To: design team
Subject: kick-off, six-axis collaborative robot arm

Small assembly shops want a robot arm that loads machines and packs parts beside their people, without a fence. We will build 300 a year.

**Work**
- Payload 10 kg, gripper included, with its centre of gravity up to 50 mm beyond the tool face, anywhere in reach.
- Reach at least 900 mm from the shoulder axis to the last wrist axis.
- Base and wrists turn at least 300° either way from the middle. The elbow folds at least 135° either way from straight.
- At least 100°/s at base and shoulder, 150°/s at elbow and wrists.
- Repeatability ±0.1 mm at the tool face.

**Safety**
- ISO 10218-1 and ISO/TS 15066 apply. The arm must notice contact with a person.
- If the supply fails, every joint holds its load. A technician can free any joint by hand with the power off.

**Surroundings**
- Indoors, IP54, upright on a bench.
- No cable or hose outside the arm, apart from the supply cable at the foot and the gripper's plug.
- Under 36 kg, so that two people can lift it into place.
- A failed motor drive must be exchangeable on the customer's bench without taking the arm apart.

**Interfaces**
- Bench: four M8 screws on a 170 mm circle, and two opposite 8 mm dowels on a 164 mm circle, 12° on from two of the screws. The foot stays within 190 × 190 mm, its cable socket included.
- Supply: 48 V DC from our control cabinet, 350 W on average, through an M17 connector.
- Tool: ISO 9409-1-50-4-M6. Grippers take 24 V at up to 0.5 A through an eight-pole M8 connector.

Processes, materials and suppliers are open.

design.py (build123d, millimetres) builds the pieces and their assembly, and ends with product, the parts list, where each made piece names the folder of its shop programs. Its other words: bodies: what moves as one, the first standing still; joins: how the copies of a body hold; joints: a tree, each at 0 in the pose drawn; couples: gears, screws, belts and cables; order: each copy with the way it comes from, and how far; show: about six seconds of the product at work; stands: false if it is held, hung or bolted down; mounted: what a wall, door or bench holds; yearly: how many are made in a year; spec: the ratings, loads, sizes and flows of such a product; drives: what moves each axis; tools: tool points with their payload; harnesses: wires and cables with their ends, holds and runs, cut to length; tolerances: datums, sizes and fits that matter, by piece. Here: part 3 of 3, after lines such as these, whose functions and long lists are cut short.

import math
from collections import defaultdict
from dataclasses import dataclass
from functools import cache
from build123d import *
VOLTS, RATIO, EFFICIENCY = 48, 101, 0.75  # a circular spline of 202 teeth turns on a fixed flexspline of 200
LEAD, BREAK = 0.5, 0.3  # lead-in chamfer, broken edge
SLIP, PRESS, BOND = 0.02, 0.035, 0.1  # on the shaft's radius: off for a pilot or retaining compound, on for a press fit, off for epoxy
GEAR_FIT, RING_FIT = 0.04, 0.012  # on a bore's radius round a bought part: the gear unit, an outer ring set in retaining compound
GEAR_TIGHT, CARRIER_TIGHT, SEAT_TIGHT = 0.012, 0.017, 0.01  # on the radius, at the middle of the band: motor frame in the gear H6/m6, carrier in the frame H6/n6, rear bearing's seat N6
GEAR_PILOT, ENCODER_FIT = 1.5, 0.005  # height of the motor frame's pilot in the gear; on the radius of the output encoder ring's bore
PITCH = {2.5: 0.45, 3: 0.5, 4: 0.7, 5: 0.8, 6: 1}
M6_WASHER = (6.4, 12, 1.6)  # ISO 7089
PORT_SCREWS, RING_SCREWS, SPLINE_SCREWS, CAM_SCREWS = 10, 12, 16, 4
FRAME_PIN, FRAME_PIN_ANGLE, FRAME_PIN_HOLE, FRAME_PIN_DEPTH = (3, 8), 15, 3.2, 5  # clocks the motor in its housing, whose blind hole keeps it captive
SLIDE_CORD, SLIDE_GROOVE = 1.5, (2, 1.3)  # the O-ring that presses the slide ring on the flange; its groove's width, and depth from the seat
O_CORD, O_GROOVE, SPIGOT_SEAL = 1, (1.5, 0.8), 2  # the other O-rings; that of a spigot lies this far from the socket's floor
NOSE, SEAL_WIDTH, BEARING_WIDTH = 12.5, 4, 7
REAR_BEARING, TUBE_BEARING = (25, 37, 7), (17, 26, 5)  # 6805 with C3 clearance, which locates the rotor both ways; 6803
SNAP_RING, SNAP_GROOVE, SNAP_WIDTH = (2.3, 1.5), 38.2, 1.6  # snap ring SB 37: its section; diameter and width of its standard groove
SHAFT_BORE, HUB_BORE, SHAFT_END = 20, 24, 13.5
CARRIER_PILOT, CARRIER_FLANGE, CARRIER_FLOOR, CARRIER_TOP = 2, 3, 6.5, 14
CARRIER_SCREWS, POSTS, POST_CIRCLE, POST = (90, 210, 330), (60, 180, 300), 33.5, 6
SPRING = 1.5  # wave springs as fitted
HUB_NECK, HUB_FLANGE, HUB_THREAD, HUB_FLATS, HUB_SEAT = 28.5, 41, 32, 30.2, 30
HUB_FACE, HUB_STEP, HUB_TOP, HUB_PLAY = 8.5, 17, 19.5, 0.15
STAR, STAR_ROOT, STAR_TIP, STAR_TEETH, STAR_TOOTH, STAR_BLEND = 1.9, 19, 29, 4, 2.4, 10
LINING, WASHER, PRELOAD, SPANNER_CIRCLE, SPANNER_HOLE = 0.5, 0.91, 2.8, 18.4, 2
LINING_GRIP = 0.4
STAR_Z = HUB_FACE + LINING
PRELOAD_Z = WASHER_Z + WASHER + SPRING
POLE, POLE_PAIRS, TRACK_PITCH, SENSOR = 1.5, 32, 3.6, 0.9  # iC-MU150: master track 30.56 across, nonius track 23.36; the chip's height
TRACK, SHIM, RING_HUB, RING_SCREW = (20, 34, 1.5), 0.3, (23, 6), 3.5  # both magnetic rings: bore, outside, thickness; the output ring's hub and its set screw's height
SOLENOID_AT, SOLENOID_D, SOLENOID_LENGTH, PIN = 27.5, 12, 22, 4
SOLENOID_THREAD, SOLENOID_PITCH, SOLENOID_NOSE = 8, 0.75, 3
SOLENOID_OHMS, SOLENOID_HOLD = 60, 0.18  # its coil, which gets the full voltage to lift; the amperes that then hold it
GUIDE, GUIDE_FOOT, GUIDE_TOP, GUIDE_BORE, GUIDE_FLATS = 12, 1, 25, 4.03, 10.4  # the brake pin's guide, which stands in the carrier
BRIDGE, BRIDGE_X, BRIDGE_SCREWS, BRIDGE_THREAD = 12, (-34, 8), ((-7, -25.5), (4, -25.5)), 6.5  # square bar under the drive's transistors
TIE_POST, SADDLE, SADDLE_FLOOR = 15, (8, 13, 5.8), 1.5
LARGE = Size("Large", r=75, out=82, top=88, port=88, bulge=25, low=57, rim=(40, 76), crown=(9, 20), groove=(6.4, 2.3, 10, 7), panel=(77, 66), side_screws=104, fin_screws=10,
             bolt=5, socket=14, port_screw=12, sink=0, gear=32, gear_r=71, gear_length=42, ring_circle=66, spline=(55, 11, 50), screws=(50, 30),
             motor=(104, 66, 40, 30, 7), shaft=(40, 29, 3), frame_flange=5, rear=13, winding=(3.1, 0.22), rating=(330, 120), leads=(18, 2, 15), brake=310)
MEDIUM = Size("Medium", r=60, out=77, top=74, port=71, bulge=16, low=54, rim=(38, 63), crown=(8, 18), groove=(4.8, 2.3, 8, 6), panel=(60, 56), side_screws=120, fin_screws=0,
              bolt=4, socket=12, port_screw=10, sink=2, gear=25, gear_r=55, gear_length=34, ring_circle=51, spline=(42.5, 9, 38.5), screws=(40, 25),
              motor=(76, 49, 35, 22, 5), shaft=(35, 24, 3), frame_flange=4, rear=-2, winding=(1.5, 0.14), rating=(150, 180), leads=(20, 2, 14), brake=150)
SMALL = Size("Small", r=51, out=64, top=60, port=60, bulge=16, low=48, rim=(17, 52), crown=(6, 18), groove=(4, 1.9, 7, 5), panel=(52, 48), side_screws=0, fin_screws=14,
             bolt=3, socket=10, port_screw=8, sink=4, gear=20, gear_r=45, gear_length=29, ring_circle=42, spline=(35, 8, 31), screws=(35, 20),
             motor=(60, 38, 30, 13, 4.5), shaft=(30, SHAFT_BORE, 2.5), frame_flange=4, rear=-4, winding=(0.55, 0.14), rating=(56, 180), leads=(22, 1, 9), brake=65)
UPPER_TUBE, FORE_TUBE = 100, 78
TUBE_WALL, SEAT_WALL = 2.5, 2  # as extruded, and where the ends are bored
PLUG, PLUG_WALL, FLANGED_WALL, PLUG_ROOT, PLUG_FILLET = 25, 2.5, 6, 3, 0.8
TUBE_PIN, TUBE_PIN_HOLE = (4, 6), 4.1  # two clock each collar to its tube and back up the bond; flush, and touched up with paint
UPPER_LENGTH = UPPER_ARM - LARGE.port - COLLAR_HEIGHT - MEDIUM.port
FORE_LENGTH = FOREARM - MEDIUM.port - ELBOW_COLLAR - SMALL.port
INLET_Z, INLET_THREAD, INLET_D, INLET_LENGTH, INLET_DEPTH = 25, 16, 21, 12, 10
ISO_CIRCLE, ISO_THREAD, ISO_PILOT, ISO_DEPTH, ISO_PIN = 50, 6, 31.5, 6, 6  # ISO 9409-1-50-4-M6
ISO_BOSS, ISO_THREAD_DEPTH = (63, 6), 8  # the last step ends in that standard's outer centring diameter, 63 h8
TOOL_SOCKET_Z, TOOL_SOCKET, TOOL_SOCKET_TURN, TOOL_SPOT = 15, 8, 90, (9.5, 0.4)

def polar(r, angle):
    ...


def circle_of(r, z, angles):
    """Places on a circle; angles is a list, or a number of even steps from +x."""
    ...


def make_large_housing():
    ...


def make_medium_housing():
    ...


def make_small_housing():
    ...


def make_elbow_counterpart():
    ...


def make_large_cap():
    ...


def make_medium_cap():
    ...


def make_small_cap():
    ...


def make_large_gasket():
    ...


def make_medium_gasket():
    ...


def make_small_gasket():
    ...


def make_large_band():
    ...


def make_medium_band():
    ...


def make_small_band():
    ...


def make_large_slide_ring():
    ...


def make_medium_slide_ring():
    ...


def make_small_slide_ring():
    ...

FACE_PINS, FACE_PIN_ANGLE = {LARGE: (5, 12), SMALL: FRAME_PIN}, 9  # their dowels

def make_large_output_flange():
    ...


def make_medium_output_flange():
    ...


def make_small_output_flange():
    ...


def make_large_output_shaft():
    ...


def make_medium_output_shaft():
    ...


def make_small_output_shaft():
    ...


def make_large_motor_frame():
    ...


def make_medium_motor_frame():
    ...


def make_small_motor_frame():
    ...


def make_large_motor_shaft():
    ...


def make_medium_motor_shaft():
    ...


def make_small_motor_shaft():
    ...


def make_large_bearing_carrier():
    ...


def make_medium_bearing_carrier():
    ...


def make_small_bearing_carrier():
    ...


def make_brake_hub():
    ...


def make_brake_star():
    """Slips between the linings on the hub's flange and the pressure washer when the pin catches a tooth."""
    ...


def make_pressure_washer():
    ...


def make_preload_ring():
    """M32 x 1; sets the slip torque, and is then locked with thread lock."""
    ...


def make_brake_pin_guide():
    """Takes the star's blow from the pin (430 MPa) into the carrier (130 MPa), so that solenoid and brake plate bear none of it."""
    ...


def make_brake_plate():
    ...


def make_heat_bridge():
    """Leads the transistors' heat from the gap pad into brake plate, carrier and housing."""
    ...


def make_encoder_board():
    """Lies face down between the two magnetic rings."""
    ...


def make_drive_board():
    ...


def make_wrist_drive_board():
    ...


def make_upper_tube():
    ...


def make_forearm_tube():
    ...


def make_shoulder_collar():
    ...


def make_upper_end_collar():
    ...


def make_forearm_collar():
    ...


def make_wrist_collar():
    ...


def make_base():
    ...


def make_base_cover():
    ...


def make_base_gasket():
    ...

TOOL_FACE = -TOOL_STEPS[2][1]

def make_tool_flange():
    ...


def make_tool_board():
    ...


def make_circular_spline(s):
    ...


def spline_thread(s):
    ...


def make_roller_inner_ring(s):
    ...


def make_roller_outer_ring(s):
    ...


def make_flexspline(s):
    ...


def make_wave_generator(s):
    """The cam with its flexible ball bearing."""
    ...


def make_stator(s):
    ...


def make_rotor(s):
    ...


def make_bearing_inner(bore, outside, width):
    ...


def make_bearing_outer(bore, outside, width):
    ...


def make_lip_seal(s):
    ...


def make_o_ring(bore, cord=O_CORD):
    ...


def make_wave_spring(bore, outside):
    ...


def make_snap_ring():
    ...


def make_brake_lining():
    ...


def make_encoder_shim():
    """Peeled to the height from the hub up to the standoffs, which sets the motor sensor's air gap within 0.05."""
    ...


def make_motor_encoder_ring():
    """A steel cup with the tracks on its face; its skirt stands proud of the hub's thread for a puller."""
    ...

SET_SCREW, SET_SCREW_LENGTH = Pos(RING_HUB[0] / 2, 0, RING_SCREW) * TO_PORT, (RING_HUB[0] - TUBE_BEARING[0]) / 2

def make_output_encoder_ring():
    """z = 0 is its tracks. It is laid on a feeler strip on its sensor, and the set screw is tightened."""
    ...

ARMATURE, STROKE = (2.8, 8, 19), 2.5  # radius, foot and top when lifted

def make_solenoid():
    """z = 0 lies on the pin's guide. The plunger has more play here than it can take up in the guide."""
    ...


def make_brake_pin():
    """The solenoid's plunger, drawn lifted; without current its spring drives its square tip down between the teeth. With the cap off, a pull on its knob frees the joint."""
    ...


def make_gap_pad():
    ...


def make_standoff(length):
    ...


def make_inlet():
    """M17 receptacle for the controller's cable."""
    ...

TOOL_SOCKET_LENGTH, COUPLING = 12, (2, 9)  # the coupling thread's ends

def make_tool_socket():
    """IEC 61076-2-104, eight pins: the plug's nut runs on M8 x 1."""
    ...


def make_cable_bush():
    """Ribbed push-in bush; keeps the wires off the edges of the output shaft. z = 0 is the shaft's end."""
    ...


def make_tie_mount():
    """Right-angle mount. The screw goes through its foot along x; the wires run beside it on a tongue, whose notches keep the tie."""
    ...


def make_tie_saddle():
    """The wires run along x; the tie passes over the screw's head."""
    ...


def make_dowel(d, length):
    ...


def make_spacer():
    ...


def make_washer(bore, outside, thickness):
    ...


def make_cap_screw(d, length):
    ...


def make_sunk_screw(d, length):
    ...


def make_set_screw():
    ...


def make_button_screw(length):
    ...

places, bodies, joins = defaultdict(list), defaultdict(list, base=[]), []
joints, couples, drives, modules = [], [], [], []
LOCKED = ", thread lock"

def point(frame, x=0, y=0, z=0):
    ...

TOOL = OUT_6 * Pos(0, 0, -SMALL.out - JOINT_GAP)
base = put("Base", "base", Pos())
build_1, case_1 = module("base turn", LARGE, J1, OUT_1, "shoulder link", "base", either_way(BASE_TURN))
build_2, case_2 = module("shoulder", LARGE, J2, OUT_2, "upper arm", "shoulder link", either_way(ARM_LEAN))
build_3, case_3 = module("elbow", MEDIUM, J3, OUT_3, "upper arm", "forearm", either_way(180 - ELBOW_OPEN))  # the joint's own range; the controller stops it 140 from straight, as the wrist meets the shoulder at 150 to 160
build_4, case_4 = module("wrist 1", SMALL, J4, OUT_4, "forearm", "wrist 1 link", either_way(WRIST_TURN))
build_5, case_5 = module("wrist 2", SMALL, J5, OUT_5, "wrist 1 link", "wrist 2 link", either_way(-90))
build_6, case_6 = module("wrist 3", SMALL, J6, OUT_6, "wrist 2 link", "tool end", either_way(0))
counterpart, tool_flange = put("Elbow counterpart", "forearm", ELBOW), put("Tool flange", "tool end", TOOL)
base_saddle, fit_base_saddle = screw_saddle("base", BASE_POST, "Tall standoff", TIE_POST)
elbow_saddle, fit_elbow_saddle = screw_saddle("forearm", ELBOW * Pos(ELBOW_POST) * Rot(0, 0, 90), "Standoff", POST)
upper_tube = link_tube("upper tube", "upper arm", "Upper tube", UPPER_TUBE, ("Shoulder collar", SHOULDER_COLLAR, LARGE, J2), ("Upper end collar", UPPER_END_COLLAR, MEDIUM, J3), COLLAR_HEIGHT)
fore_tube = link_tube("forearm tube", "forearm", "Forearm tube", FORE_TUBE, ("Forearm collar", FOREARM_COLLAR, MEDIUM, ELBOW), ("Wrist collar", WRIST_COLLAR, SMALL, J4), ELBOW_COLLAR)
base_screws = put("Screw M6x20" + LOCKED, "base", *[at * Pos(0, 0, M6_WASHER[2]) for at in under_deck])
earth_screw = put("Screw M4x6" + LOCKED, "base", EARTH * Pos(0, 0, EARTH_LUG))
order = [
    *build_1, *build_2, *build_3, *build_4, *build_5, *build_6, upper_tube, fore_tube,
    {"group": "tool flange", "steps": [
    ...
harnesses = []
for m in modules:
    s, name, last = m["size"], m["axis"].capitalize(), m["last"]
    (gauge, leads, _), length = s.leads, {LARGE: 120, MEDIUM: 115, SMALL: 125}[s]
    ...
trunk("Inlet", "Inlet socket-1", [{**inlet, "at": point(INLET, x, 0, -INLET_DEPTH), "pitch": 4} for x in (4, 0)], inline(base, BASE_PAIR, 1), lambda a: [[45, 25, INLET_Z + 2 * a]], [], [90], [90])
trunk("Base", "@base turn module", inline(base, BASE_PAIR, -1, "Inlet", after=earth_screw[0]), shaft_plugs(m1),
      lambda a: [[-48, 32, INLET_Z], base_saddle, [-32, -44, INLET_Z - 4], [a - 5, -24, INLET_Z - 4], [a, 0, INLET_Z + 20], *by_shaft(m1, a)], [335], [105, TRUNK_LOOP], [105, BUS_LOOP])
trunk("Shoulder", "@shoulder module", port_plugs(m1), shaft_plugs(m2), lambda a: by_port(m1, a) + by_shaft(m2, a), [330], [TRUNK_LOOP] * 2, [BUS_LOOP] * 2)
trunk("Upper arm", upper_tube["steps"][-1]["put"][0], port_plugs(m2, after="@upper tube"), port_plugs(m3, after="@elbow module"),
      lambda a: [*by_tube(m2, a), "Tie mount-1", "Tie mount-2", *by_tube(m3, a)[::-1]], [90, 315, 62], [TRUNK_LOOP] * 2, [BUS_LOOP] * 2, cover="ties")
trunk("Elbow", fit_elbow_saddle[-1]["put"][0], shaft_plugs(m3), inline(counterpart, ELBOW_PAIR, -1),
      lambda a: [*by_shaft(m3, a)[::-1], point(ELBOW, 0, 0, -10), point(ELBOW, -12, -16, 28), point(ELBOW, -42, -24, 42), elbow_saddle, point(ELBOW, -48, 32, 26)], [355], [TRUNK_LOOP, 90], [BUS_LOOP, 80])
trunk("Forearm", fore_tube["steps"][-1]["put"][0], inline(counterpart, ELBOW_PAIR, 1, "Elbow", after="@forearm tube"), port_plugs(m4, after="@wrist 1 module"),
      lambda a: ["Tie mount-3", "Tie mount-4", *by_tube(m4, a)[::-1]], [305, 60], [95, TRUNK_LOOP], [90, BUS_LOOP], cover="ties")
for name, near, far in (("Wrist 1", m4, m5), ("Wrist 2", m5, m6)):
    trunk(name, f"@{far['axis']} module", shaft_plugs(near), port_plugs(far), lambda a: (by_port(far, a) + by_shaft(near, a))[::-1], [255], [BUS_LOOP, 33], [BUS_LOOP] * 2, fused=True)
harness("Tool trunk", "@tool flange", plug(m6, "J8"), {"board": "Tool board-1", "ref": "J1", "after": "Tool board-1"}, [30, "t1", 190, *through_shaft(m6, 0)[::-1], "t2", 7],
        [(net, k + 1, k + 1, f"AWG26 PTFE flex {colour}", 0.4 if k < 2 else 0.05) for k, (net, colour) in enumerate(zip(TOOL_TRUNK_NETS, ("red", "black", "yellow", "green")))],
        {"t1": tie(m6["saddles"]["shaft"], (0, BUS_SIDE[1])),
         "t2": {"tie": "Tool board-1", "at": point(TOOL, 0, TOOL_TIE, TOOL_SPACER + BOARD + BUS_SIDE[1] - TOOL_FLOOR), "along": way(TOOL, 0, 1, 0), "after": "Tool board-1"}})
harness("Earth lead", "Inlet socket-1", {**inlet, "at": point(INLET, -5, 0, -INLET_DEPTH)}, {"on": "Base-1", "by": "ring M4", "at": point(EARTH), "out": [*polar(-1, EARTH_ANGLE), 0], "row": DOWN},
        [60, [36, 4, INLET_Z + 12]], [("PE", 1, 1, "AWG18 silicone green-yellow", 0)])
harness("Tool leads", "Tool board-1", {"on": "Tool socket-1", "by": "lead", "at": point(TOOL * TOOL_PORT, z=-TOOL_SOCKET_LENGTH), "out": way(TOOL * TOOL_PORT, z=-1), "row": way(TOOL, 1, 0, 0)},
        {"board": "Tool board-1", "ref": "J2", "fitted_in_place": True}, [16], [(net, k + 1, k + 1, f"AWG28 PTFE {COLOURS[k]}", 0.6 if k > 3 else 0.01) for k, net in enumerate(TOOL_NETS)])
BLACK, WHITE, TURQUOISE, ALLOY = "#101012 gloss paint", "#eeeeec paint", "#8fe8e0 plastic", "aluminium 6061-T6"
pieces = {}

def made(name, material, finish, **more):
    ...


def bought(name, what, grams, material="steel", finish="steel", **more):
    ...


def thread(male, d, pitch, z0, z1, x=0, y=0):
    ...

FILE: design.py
# Grams of gear unit, stator, rotor and front bearing; those of the motors are estimates.
for s, (unit, iron, magnet, balls) in ((LARGE, (2940, 930, 325, 33)), (MEDIUM, (1310, 405, 127, 29)), (SMALL, (810, 160, 40, 26))):
    n, idle_rpm = s.name, round(3 * VOLTS / math.sqrt(6) / s.winding[1] * 30 / math.pi, -1)
    made(f"{n} housing", "aluminium A356", BLACK)
    made(f"{n} cap", "PC-ABS", TURQUOISE)
    made(f"{n} gasket", "foam", "black rubber")
    made(f"{n} band", "rubber EPDM", "black rubber")
    made(f"{n} slide ring", "PTFE", "grey plastic")
    made(f"{n} output flange", "aluminium 7075-T6", "aluminium")
    made(f"{n} output shaft", "stainless steel 304", "stainless steel")
    made(f"{n} motor frame", ALLOY, "aluminium")
    made(f"{n} motor shaft", "alloy steel 42CrMo4", "steel")
    made(f"{n} bearing carrier", ALLOY, "aluminium")
    reducer = f"strain wave reducer SHG-{s.gear}-100-2SO, size {s.gear}, ratio 100, with crossed roller bearing; rigid cam and H6 pilot bored to order"
    bought(f"{n} wave generator", reducer, 0.10 * unit)
    bought(f"{n} flexspline", reducer, 0.09 * unit)
    bought(f"{n} circular spline", reducer, 0.13 * unit)
    bought(f"{n} crossed roller bearing outer", reducer, 0.38 * unit)
    bought(f"{n} crossed roller bearing inner", reducer, 0.30 * unit,
           threads=[thread(False, s.bolt, PITCH[s.bolt], s.spline[1], s.spline[1] + spline_thread(s), *point(at)[:2]) for at in circle_of(s.spline[2], 0, SPLINE_SCREWS)])
    kit = f"frameless brushless servo motor {s.motor[0]} x {s.motor[3]}, {VOLTS} V, {s.amps} A, {s.winding[0]} N m rated, {2 * s.winding[0]} N m peak, {idle_rpm:.0f} rpm without load"
    bought(f"{n} stator", kit, iron, finish="copper")
    bought(f"{n} rotor", kit, magnet, finish="blackened steel")
    code = f"sealed ball bearing 680{s.shaft[0] // 5}-2RS P6, {s.front_bearing[0]} x {s.front_bearing[1]} x {BEARING_WIDTH}"
    bought(f"{n} front bearing outer", code, 0.65 * balls)
    bought(f"{n} front bearing inner", code, 0.35 * balls)
    bought(f"{n} brake wave spring", f"wave spring 33 x {HUB_FLANGE}, three waves, free height 2.7, {s.brake} N at {SPRING}, for a brake that slips at {s.slip} N m", 3, "spring steel")
    bought(f"{n} bearing wave spring", f"wave spring {s.bearing_spring[0]} x {s.bearing_spring[1]}, free height 3, 60 N at {SPRING}", 1, "spring steel")
    bought(f"{n} lip seal", f"shaft lip seal NBR {s.shaft[0]} x {s.shaft[0] + 7} x {SEAL_WIDTH}", 3, "rubber NBR", "black rubber")
    pieces.update({f"O-ring {size}": {"bought": f"ORING {size}", "material": "rubber NBR"} for size in (*(f"{bore}x{O_CORD}" for bore in s.o_rings), f"{s.slide_o_ring}x{SLIDE_CORD}")})

made("Base", "aluminium A356", WHITE)
made("Base gasket", "foam", "black rubber")
made("Base cover", "aluminium 5052-H32", "aluminium")
made("Elbow counterpart", "aluminium A356", BLACK)
made("Upper tube", "aluminium 6063-T6", WHITE)
made("Forearm tube", "aluminium 6063-T6", WHITE)
made("Shoulder collar", ALLOY, WHITE)
made("Forearm collar", ALLOY, WHITE)
made("Upper end collar", ALLOY, "black anodised aluminium")
made("Wrist collar", ALLOY, "black anodised aluminium")
made("Tool flange", ALLOY, "anodised aluminium")
made("Brake hub", "alloy steel 42CrMo4", "steel", threads=[thread(True, HUB_THREAD, 1, HUB_STEP, PRELOAD_Z - 1)])
made("Preload ring", "steel C45", "steel", threads=[thread(False, HUB_THREAD, 1, PRELOAD, 0)])
made("Brake pin guide", "alloy steel 42CrMo4", "steel", threads=[thread(False, SOLENOID_THREAD, SOLENOID_PITCH, GUIDE_TOP, GUIDE_TOP - SOLENOID_NOSE - LEAD)])
made("Brake star", "spring steel", "blackened steel")
made("Pressure washer", "spring steel", "blackened steel")
made("Heat bridge", "aluminium 6063-T6", "aluminium")
made("Brake plate", "aluminium 5052-H32", "aluminium")
for name in ("Drive board", "Wrist drive board", "Encoder board", "Tool board"):
    made(name, "FR4", "green")
for name, code in (("Rear", 6805), ("Support", 6803)):  # both sealed (2RS)
    pieces.update({f"{name} bearing {ring}": {"bought": f"BEARING {code}"} for ring in ("outer", "inner")})
bought("Snap ring", f"snap ring (circlip without lugs) for a {REAR_BEARING[1]} bore, {SNAP_RING[0]} x {SNAP_RING[1]}", 2.8, "spring steel", flexible=True)
bought("Brake lining", f"friction lining ring {HUB_THREAD + 2 * BREAK} x {2 * STAR_ROOT} x {LINING}, dry, friction {LINING_GRIP}, with bonding film", 0.5, "phenolic laminate", "brown plastic")
TRACKS = f"{TRACK[0]} x {TRACK[1]}, axial, {POLE_PAIRS} / {POLE_PAIRS - 1} pole pairs of 2 x {POLE} mm, nonius for iC-MU150"
bought("Motor encoder ring", f"magnetic encoder ring {TRACKS}, on a press-on steel cup", 7, finish="dark grey plastic")
bought("Output encoder ring", f"absolute magnetic encoder ring {TRACKS}, on a steel hub", 12, finish="dark grey plastic",
       threads=[{"male": False, "d": 3, "pitch": 0.5, "from": point(SET_SCREW), "to": point(SET_SCREW, z=-SET_SCREW_LENGTH)}])
bought("Encoder shim", "laminated shim ring 26 x 29.8 x 0.6, peels in steps of 0.05", 0.4, "stainless steel 304")
bought("Thermal gap pad", f"silicone thermal pad {BRIDGE_X[1] - BRIDGE_X[0]} x {BRIDGE} x 2, 3 W/mK, insulating, adhesive on one side", 3, "silicone", "grey rubber")
SOLENOID = (f"tubular pull solenoid 12 x 22, {VOLTS} V, {SOLENOID_OHMS} ohm, 2 W holding ({VOLTS ** 2 / SOLENOID_OHMS:.0f} W for 0.1 s), stroke {STROKE}, "
            "hardened square-ended pin with 2 N return spring and release knob, thread lock")
bought("Brake solenoid", SOLENOID, 15, threads=[thread(True, SOLENOID_THREAD, SOLENOID_PITCH, 0, -SOLENOID_NOSE)])
bought("Brake pin", SOLENOID, 4)

for name, length in (("Standoff", POST), ("Tall standoff", TIE_POST)):
    bought(name, f"hex standoff M3 x {length}, male-female, thread lock", 0.2 * length, "brass", "brass", threads=[thread(True, 3, 0.5, 0, -POST), thread(False, 3, 0.5, length, length - POST + 1)])
bought("Tie saddle", "screw-on cable tie saddle 8 x 13, M3", 0.4, "PA6", "white plastic")
bought("Cable bush", "ribbed push-in cable bush 13 x 15", 0.4, "PA6", "black plastic")
bought("Tie mount", "screw-on right-angle cable tie mount 8 x 11.5 x 10, M3", 0.3, "PA6", "white plastic")
bought("Board spacer", "spacer 3.2 x 6 x 2", 0.3, "brass", "brass")
bought("Inlet socket", "M17 panel receptacle, 5 poles + PE, 14 A 60 V, IP67, solder cups, thread M16 x 1.5", 30, "brass", "nickel", threads=[thread(True, INLET_THREAD, 1.5, 0, -INLET_DEPTH)])
bought("Tool socket", "M8 panel connector, male, 8 poles, 1.5 A 30 V, IP67, with leads, coupling M8 x 1, mounting thread M8 x 0.5", 5, "brass", "nickel",
       threads=[thread(True, TOOL_SOCKET, 0.5, 0, -TOOL_SOCKET_LENGTH)])
for name in places:
    kind, _, size = name.removesuffix(LOCKED).rpartition(" ")
    if standard := {"Screw": "ISO4762", "Port screw": "ISO10642", "Button screw": "ISO7380", "Set screw": "ISO4026", "Dowel": "ISO2338", "Washer": "ISO7089"}.get(kind):
        pieces[name] = {"bought": f"{standard} {size}"}


def fit(r, z, size):
    return {"at": point(Pos(*polar(r, 7), z)), "size": size}


K5 = [0, 0.013]  # the band of k5 starts 0.002 over the size
tolerances = {"Brake hub": {"features": [fit(HUB_BORE / 2, STAR_Z, "H7"), fit(TUBE_BEARING[1] / 2 + RING_FIT, HUB_STEP, "H7"), fit(HUB_SEAT / 2, HUB_STEP + 1, "h6")]},
              "Tool flange": {"features": [fit(ISO_PILOT / 2, TOOL_FACE + ISO_DEPTH / 2, "H7"), fit(ISO_BOSS[0] / 2, TOOL_FACE + ISO_BOSS[1] / 2, "h8")]},
              "Brake pin guide": {"features": [fit(GUIDE / 2 - SLIP, CARRIER_FLANGE, "h7"), fit(GUIDE_BORE / 2, CARRIER_TOP, "H7")]}}
for s in (LARGE, MEDIUM, SMALL):
    front_z = s.bearing_z + BEARING_WIDTH / 2
    tolerances |= {
        f"{s.name} motor shaft": {"features": [fit(s.shaft[0] / 2, front_z, K5), fit(REAR_BEARING[0] / 2, s.rear, K5), fit(HUB_BORE / 2 + PRESS, s.rear + STAR_Z, "h6")]},
        f"{s.name} motor frame": {"features": [fit(s.front_bearing[1] / 2, front_z, "H6"), fit(s.motor[0] / 2, s.stack_z + 5, "H6"), fit(s.race + GEAR_TIGHT, s.gear_back - GEAR_PILOT / 2, "js6")]},
        f"{s.name} bearing carrier": {"features": [fit(REAR_BEARING[1] / 2 - SEAT_TIGHT, 2, "JS6"), fit(s.motor[0] / 2 + CARRIER_TIGHT, -CARRIER_PILOT / 2, "js6"),
                                                   {"at": [SOLENOID_AT, 0, CARRIER_FLANGE], "d": GUIDE, "size": "H7"}]},
        f"{s.name} output shaft": {"features": [fit(TUBE_BEARING[0] / 2, s.rear + HUB_STEP, "h7")]}}
for name, d, length in (("Upper tube", UPPER_TUBE, UPPER_LENGTH), ("Forearm tube", FORE_TUBE, FORE_LENGTH)):
    tolerances[name] = {"features": [fit(d / 2 - SEAT_WALL, z, "H9") for z in (PLUG / 2, length - PLUG / 2)]}


def copies(name, piece):
    return [at * piece for at in places[name]]


if __name__ == "__main__":
    assembly = Compound(children=[
        *copies("Base", make_base()),  # Base
        *copies("Tie mount", make_tie_mount()),  # Tie mount
        *copies("Large housing", make_large_housing()),  # Large housing
        *copies("Large motor frame", make_large_motor_frame()),  # Large motor frame
        *copies("Large lip seal", make_lip_seal(LARGE)),  # Large lip seal
        *copies("Large front bearing outer", make_bearing_outer(*LARGE.front_bearing)),  # Large front bearing outer
        *copies("Large front bearing inner", make_bearing_inner(*LARGE.front_bearing)),  # Large front bearing inner
        *copies("Rear bearing outer", make_bearing_outer(*REAR_BEARING)),  # Rear bearing outer
        *copies("Rear bearing inner", make_bearing_inner(*REAR_BEARING)),  # Rear bearing inner
        *copies("Support bearing outer", make_bearing_outer(*TUBE_BEARING)),  # Support bearing outer
        *copies("Support bearing inner", make_bearing_inner(*TUBE_BEARING)),  # Support bearing inner
        *copies("Large stator", make_stator(LARGE)),  # Large stator
        *copies("Large rotor", make_rotor(LARGE)),  # Large rotor
        *copies("Large motor shaft", make_large_motor_shaft()),  # Large motor shaft
        *copies("Large bearing carrier", make_large_bearing_carrier()),  # Large bearing carrier
        *copies("Brake hub", make_brake_hub()),  # Brake hub
        *copies("Large wave generator", make_wave_generator(LARGE)),  # Large wave generator
        *copies("Large flexspline", make_flexspline(LARGE)),  # Large flexspline
        *copies("Large circular spline", make_circular_spline(LARGE)),  # Large circular spline
        *copies("Large crossed roller bearing outer", make_roller_outer_ring(LARGE)),  # Large crossed roller bearing outer
        *copies("Large crossed roller bearing inner", make_roller_inner_ring(LARGE)),  # Large crossed roller bearing inner
        *copies("Large output flange", make_large_output_flange()),  # Large output flange
        *copies("Large output shaft", make_large_output_shaft()),  # Large output shaft
        *copies("Large slide ring", make_large_slide_ring()),  # Large slide ring
        *copies("Motor encoder ring", make_motor_encoder_ring()),  # Motor encoder ring
        *copies("Output encoder ring", make_output_encoder_ring()),  # Output encoder ring
        *copies("Brake pin guide", make_brake_pin_guide()),  # Brake pin guide
        *copies("Brake solenoid", make_solenoid()),  # Brake solenoid
        *copies("Brake pin", make_brake_pin()),  # Brake pin
        *copies("Encoder board", make_encoder_board()),  # Encoder board
        *copies("Drive board", make_drive_board()),  # Drive board
        *copies("Cable bush", make_cable_bush()),  # Cable bush
        *copies("Large bearing wave spring", make_wave_spring(*LARGE.bearing_spring)),  # Large bearing wave spring
        *copies("Medium bearing wave spring", make_wave_spring(*MEDIUM.bearing_spring)),  # Medium bearing wave spring
        *copies("Small bearing wave spring", make_wave_spring(*SMALL.bearing_spring)),  # Small bearing wave spring
        *copies("Snap ring", make_snap_ring()),  # Snap ring
        *copies("Brake lining", make_brake_lining()),  # Brake lining
        *copies("Pressure washer", make_pressure_washer()),  # Pressure washer
        *copies("Encoder shim", make_encoder_shim()),  # Encoder shim
        *copies("Set screw M3x3, thread lock", make_set_screw()),  # Set screw M3x3, thread lock
        *copies("Heat bridge", make_heat_bridge()),  # Heat bridge
        *copies("Thermal gap pad", make_gap_pad()),  # Thermal gap pad
        *copies("Button screw M3x8, thread lock", make_button_screw(8)),  # Button screw M3x8, thread lock
        *copies("Wrist drive board", make_wrist_drive_board()),  # Wrist drive board
        *copies("Tall standoff", make_standoff(TIE_POST)),  # Tall standoff
        *copies("Tie saddle", make_tie_saddle()),  # Tie saddle
        *copies("Dowel 3x8", make_dowel(*FRAME_PIN)),  # Dowel 3x8
        *copies("Dowel 4x6", make_dowel(*TUBE_PIN)),  # Dowel 4x6
        *copies("Dowel 5x12", make_dowel(*FACE_PINS[LARGE])),  # Dowel 5x12
        *copies("O-ring 135x1", make_o_ring(135)),  # O-ring 135x1
        *copies("O-ring 103x1", make_o_ring(103)),  # O-ring 103x1
        *copies("O-ring 83x1", make_o_ring(83)),  # O-ring 83x1
        *copies("O-ring 140x1.5", make_o_ring(140, SLIDE_CORD)),  # O-ring 140x1.5
        *copies("O-ring 108x1.5", make_o_ring(108, SLIDE_CORD)),  # O-ring 108x1.5
        *copies("O-ring 88x1.5", make_o_ring(88, SLIDE_CORD)),  # O-ring 88x1.5
        *copies("Screw M3x8, thread lock", make_cap_screw(3, 8)),  # Screw M3x8, thread lock
        *copies("Brake star", make_brake_star()),  # Brake star
        *copies("Large brake wave spring", make_wave_spring(33, HUB_FLANGE)),  # Large brake wave spring
        *copies("Preload ring", make_preload_ring()),  # Preload ring
        *copies("O-ring 116x1", make_o_ring(116)),  # O-ring 116x1
        *copies("Screw M5x50, thread lock", make_cap_screw(5, 50)),  # Screw M5x50, thread lock
        *copies("O-ring 85x1", make_o_ring(85)),  # O-ring 85x1
        *copies("Screw M5x30, thread lock", make_cap_screw(5, 30)),  # Screw M5x30, thread lock
        *copies("Brake plate", make_brake_plate()),  # Brake plate
        *copies("Standoff", make_standoff(POST)),  # Standoff
        *copies("Button screw M3x6, thread lock", make_button_screw(6)),  # Button screw M3x6, thread lock
        *copies("Medium housing", make_medium_housing()),  # Medium housing
        *copies("Medium motor frame", make_medium_motor_frame()),  # Medium motor frame
        *copies("Medium lip seal", make_lip_seal(MEDIUM)),  # Medium lip seal
        *copies("Medium front bearing outer", make_bearing_outer(*MEDIUM.front_bearing)),  # Medium front bearing outer
        *copies("Medium front bearing inner", make_bearing_inner(*MEDIUM.front_bearing)),  # Medium front bearing inner
        *copies("Medium stator", make_stator(MEDIUM)),  # Medium stator
        *copies("Medium rotor", make_rotor(MEDIUM)),  # Medium rotor
        *copies("Medium motor shaft", make_medium_motor_shaft()),  # Medium motor shaft
        *copies("Medium bearing carrier", make_medium_bearing_carrier()),  # Medium bearing carrier
        *copies("Medium wave generator", make_wave_generator(MEDIUM)),  # Medium wave generator
        *copies("Medium flexspline", make_flexspline(MEDIUM)),  # Medium flexspline
        *copies("Medium circular spline", make_circular_spline(MEDIUM)),  # Medium circular spline
        *copies("Medium crossed roller bearing outer", make_roller_outer_ring(MEDIUM)),  # Medium crossed roller bearing outer
        *copies("Medium crossed roller bearing inner", make_roller_inner_ring(MEDIUM)),  # Medium crossed roller bearing inner
        *copies("Medium output flange", make_medium_output_flange()),  # Medium output flange
        *copies("Medium output shaft", make_medium_output_shaft()),  # Medium output shaft
        *copies("Medium slide ring", make_medium_slide_ring()),  # Medium slide ring
        *copies("Medium brake wave spring", make_wave_spring(33, HUB_FLANGE)),  # Medium brake wave spring
        *copies("O-ring 91x1", make_o_ring(91)),  # O-ring 91x1
        *copies("Screw M4x40, thread lock", make_cap_screw(4, 40)),  # Screw M4x40, thread lock
        *copies("O-ring 67x1", make_o_ring(67)),  # O-ring 67x1
        *copies("Screw M4x25, thread lock", make_cap_screw(4, 25)),  # Screw M4x25, thread lock
        *copies("Small housing", make_small_housing()),  # Small housing
        *copies("Small motor frame", make_small_motor_frame()),  # Small motor frame
        *copies("Small lip seal", make_lip_seal(SMALL)),  # Small lip seal
        *copies("Small front bearing outer", make_bearing_outer(*SMALL.front_bearing)),  # Small front bearing outer
        *copies("Small front bearing inner", make_bearing_inner(*SMALL.front_bearing)),  # Small front bearing inner
        *copies("Small stator", make_stator(SMALL)),  # Small stator
        *copies("Small rotor", make_rotor(SMALL)),  # Small rotor
        *copies("Small motor shaft", make_small_motor_shaft()),  # Small motor shaft
        *copies("Small bearing carrier", make_small_bearing_carrier()),  # Small bearing carrier
        *copies("Small wave generator", make_wave_generator(SMALL)),  # Small wave generator
        *copies("Small flexspline", make_flexspline(SMALL)),  # Small flexspline
        *copies("Small circular spline", make_circular_spline(SMALL)),  # Small circular spline
        *copies("Small crossed roller bearing outer", make_roller_outer_ring(SMALL)),  # Small crossed roller bearing outer
        *copies("Small crossed roller bearing inner", make_roller_inner_ring(SMALL)),  # Small crossed roller bearing inner
        *copies("Small output flange", make_small_output_flange()),  # Small output flange
        *copies("Small output shaft", make_small_output_shaft()),  # Small output shaft
        *copies("Small slide ring", make_small_slide_ring()),  # Small slide ring
        *copies("Screw M3x20, thread lock", make_cap_screw(3, 20)),  # Screw M3x20, thread lock
        *copies("Small brake wave spring", make_wave_spring(33, HUB_FLANGE)),  # Small brake wave spring
        *copies("O-ring 76x1", make_o_ring(76)),  # O-ring 76x1
        *copies("Screw M3x35, thread lock", make_cap_screw(3, 35)),  # Screw M3x35, thread lock
        *copies("Screw M2.5x8, thread lock", make_cap_screw(2.5, 8)),  # Screw M2.5x8, thread lock
        *copies("O-ring 54x1", make_o_ring(54)),  # O-ring 54x1
        *copies("Elbow counterpart", make_elbow_counterpart()),  # Elbow counterpart
        *copies("Shoulder collar", make_shoulder_collar()),  # Shoulder collar
        *copies("Upper tube", make_upper_tube()),  # Upper tube
        *copies("Upper end collar", make_upper_end_collar()),  # Upper end collar
        *copies("Forearm collar", make_forearm_collar()),  # Forearm collar
        *copies("Forearm tube", make_forearm_tube()),  # Forearm tube
        *copies("Wrist collar", make_wrist_collar()),  # Wrist collar
        *copies("Tool flange", make_tool_flange()),  # Tool flange
        *copies("Tool socket", make_tool_socket()),  # Tool socket
        *copies("Board spacer", make_spacer()),  # Board spacer
        *copies("Tool board", make_tool_board()),  # Tool board
        *copies("Inlet socket", make_inlet()),  # Inlet socket
        *copies("Screw M4x6, thread lock", make_cap_screw(4, 6)),  # Screw M4x6, thread lock
        *copies("Washer M6", make_washer(*M6_WASHER)),  # Washer M6
        *copies("Screw M6x20, thread lock", make_cap_screw(6, 20)),  # Screw M6x20, thread lock
        *copies("Port screw M5x12, thread lock", make_sunk_screw(LARGE.bolt, LARGE.port_screw)),  # Port screw M5x12, thread lock
        *copies("Large band", make_large_band()),  # Large band
        *copies("Port screw M4x10, thread lock", make_sunk_screw(MEDIUM.bolt, MEDIUM.port_screw)),  # Port screw M4x10, thread lock
        *copies("Medium band", make_medium_band()),  # Medium band
        *copies("Port screw M3x8, thread lock", make_sunk_screw(SMALL.bolt, SMALL.port_screw)),  # Port screw M3x8, thread lock
        *copies("Small band", make_small_band()),  # Small band
        *copies("Screw M3x12, thread lock", make_cap_screw(3, 12)),  # Screw M3x12, thread lock
        *copies("Base gasket", make_base_gasket()),  # Base gasket
        *copies("Base cover", make_base_cover()),  # Base cover
        *copies("Large gasket", make_large_gasket()),  # Large gasket
        *copies("Large cap", make_large_cap()),  # Large cap
        *copies("Button screw M3x12", make_button_screw(12)),  # Button screw M3x12
        *copies("Medium gasket", make_medium_gasket()),  # Medium gasket
        *copies("Medium cap", make_medium_cap()),  # Medium cap
        *copies("Small gasket", make_small_gasket()),  # Small gasket
        *copies("Small cap", make_small_cap()),  # Small cap
    ])

product = {
    "name": "Six-axis collaborative robot arm",
    "yearly": 300,
    "pieces": pieces,
    "bodies": dict(bodies),
    "joins": joins,
    "joints": joints,
    "couples": couples,
    "drives": drives,
    "tools": [{"on": "Tool flange-1", "at": point(TOOL, z=TOOL_FACE), "payload_kg": 10}],
    "harnesses": harnesses,
    "order": order,
    "tolerances": tolerances,
    "show": [
        {"move": {"shoulder": 16, "elbow": -12, "wrist 1": 4}, "seconds": 0.8},
        {"move": {"shoulder": -14, "elbow": -20, "wrist 1": -34}, "seconds": 0.8},
        {"move": {"base turn": 110, "shoulder": -4, "elbow": -165, "wrist 1": -80, "wrist 2": 90, "wrist 3": 180}, "seconds": 1.6},
        {"move": {"base turn": 130, "shoulder": 20, "elbow": -25, "wrist 1": -5, "wrist 2": 0, "wrist 3": 360}, "seconds": 1.6},
        {"move": {"base turn": 0, "shoulder": 0, "elbow": 0, "wrist 1": 0, "wrist 3": 0}, "seconds": 2.2},
    ],
    "stands": False,
    "mounted": ["Base-1"],
    "spec": {"grams": 32100, "volts": 48, "watts": 350, "ip": 54, "mates": [["Tool flange-1", "PCD 50"], ["Base-1", "PCD 170"]]},
}
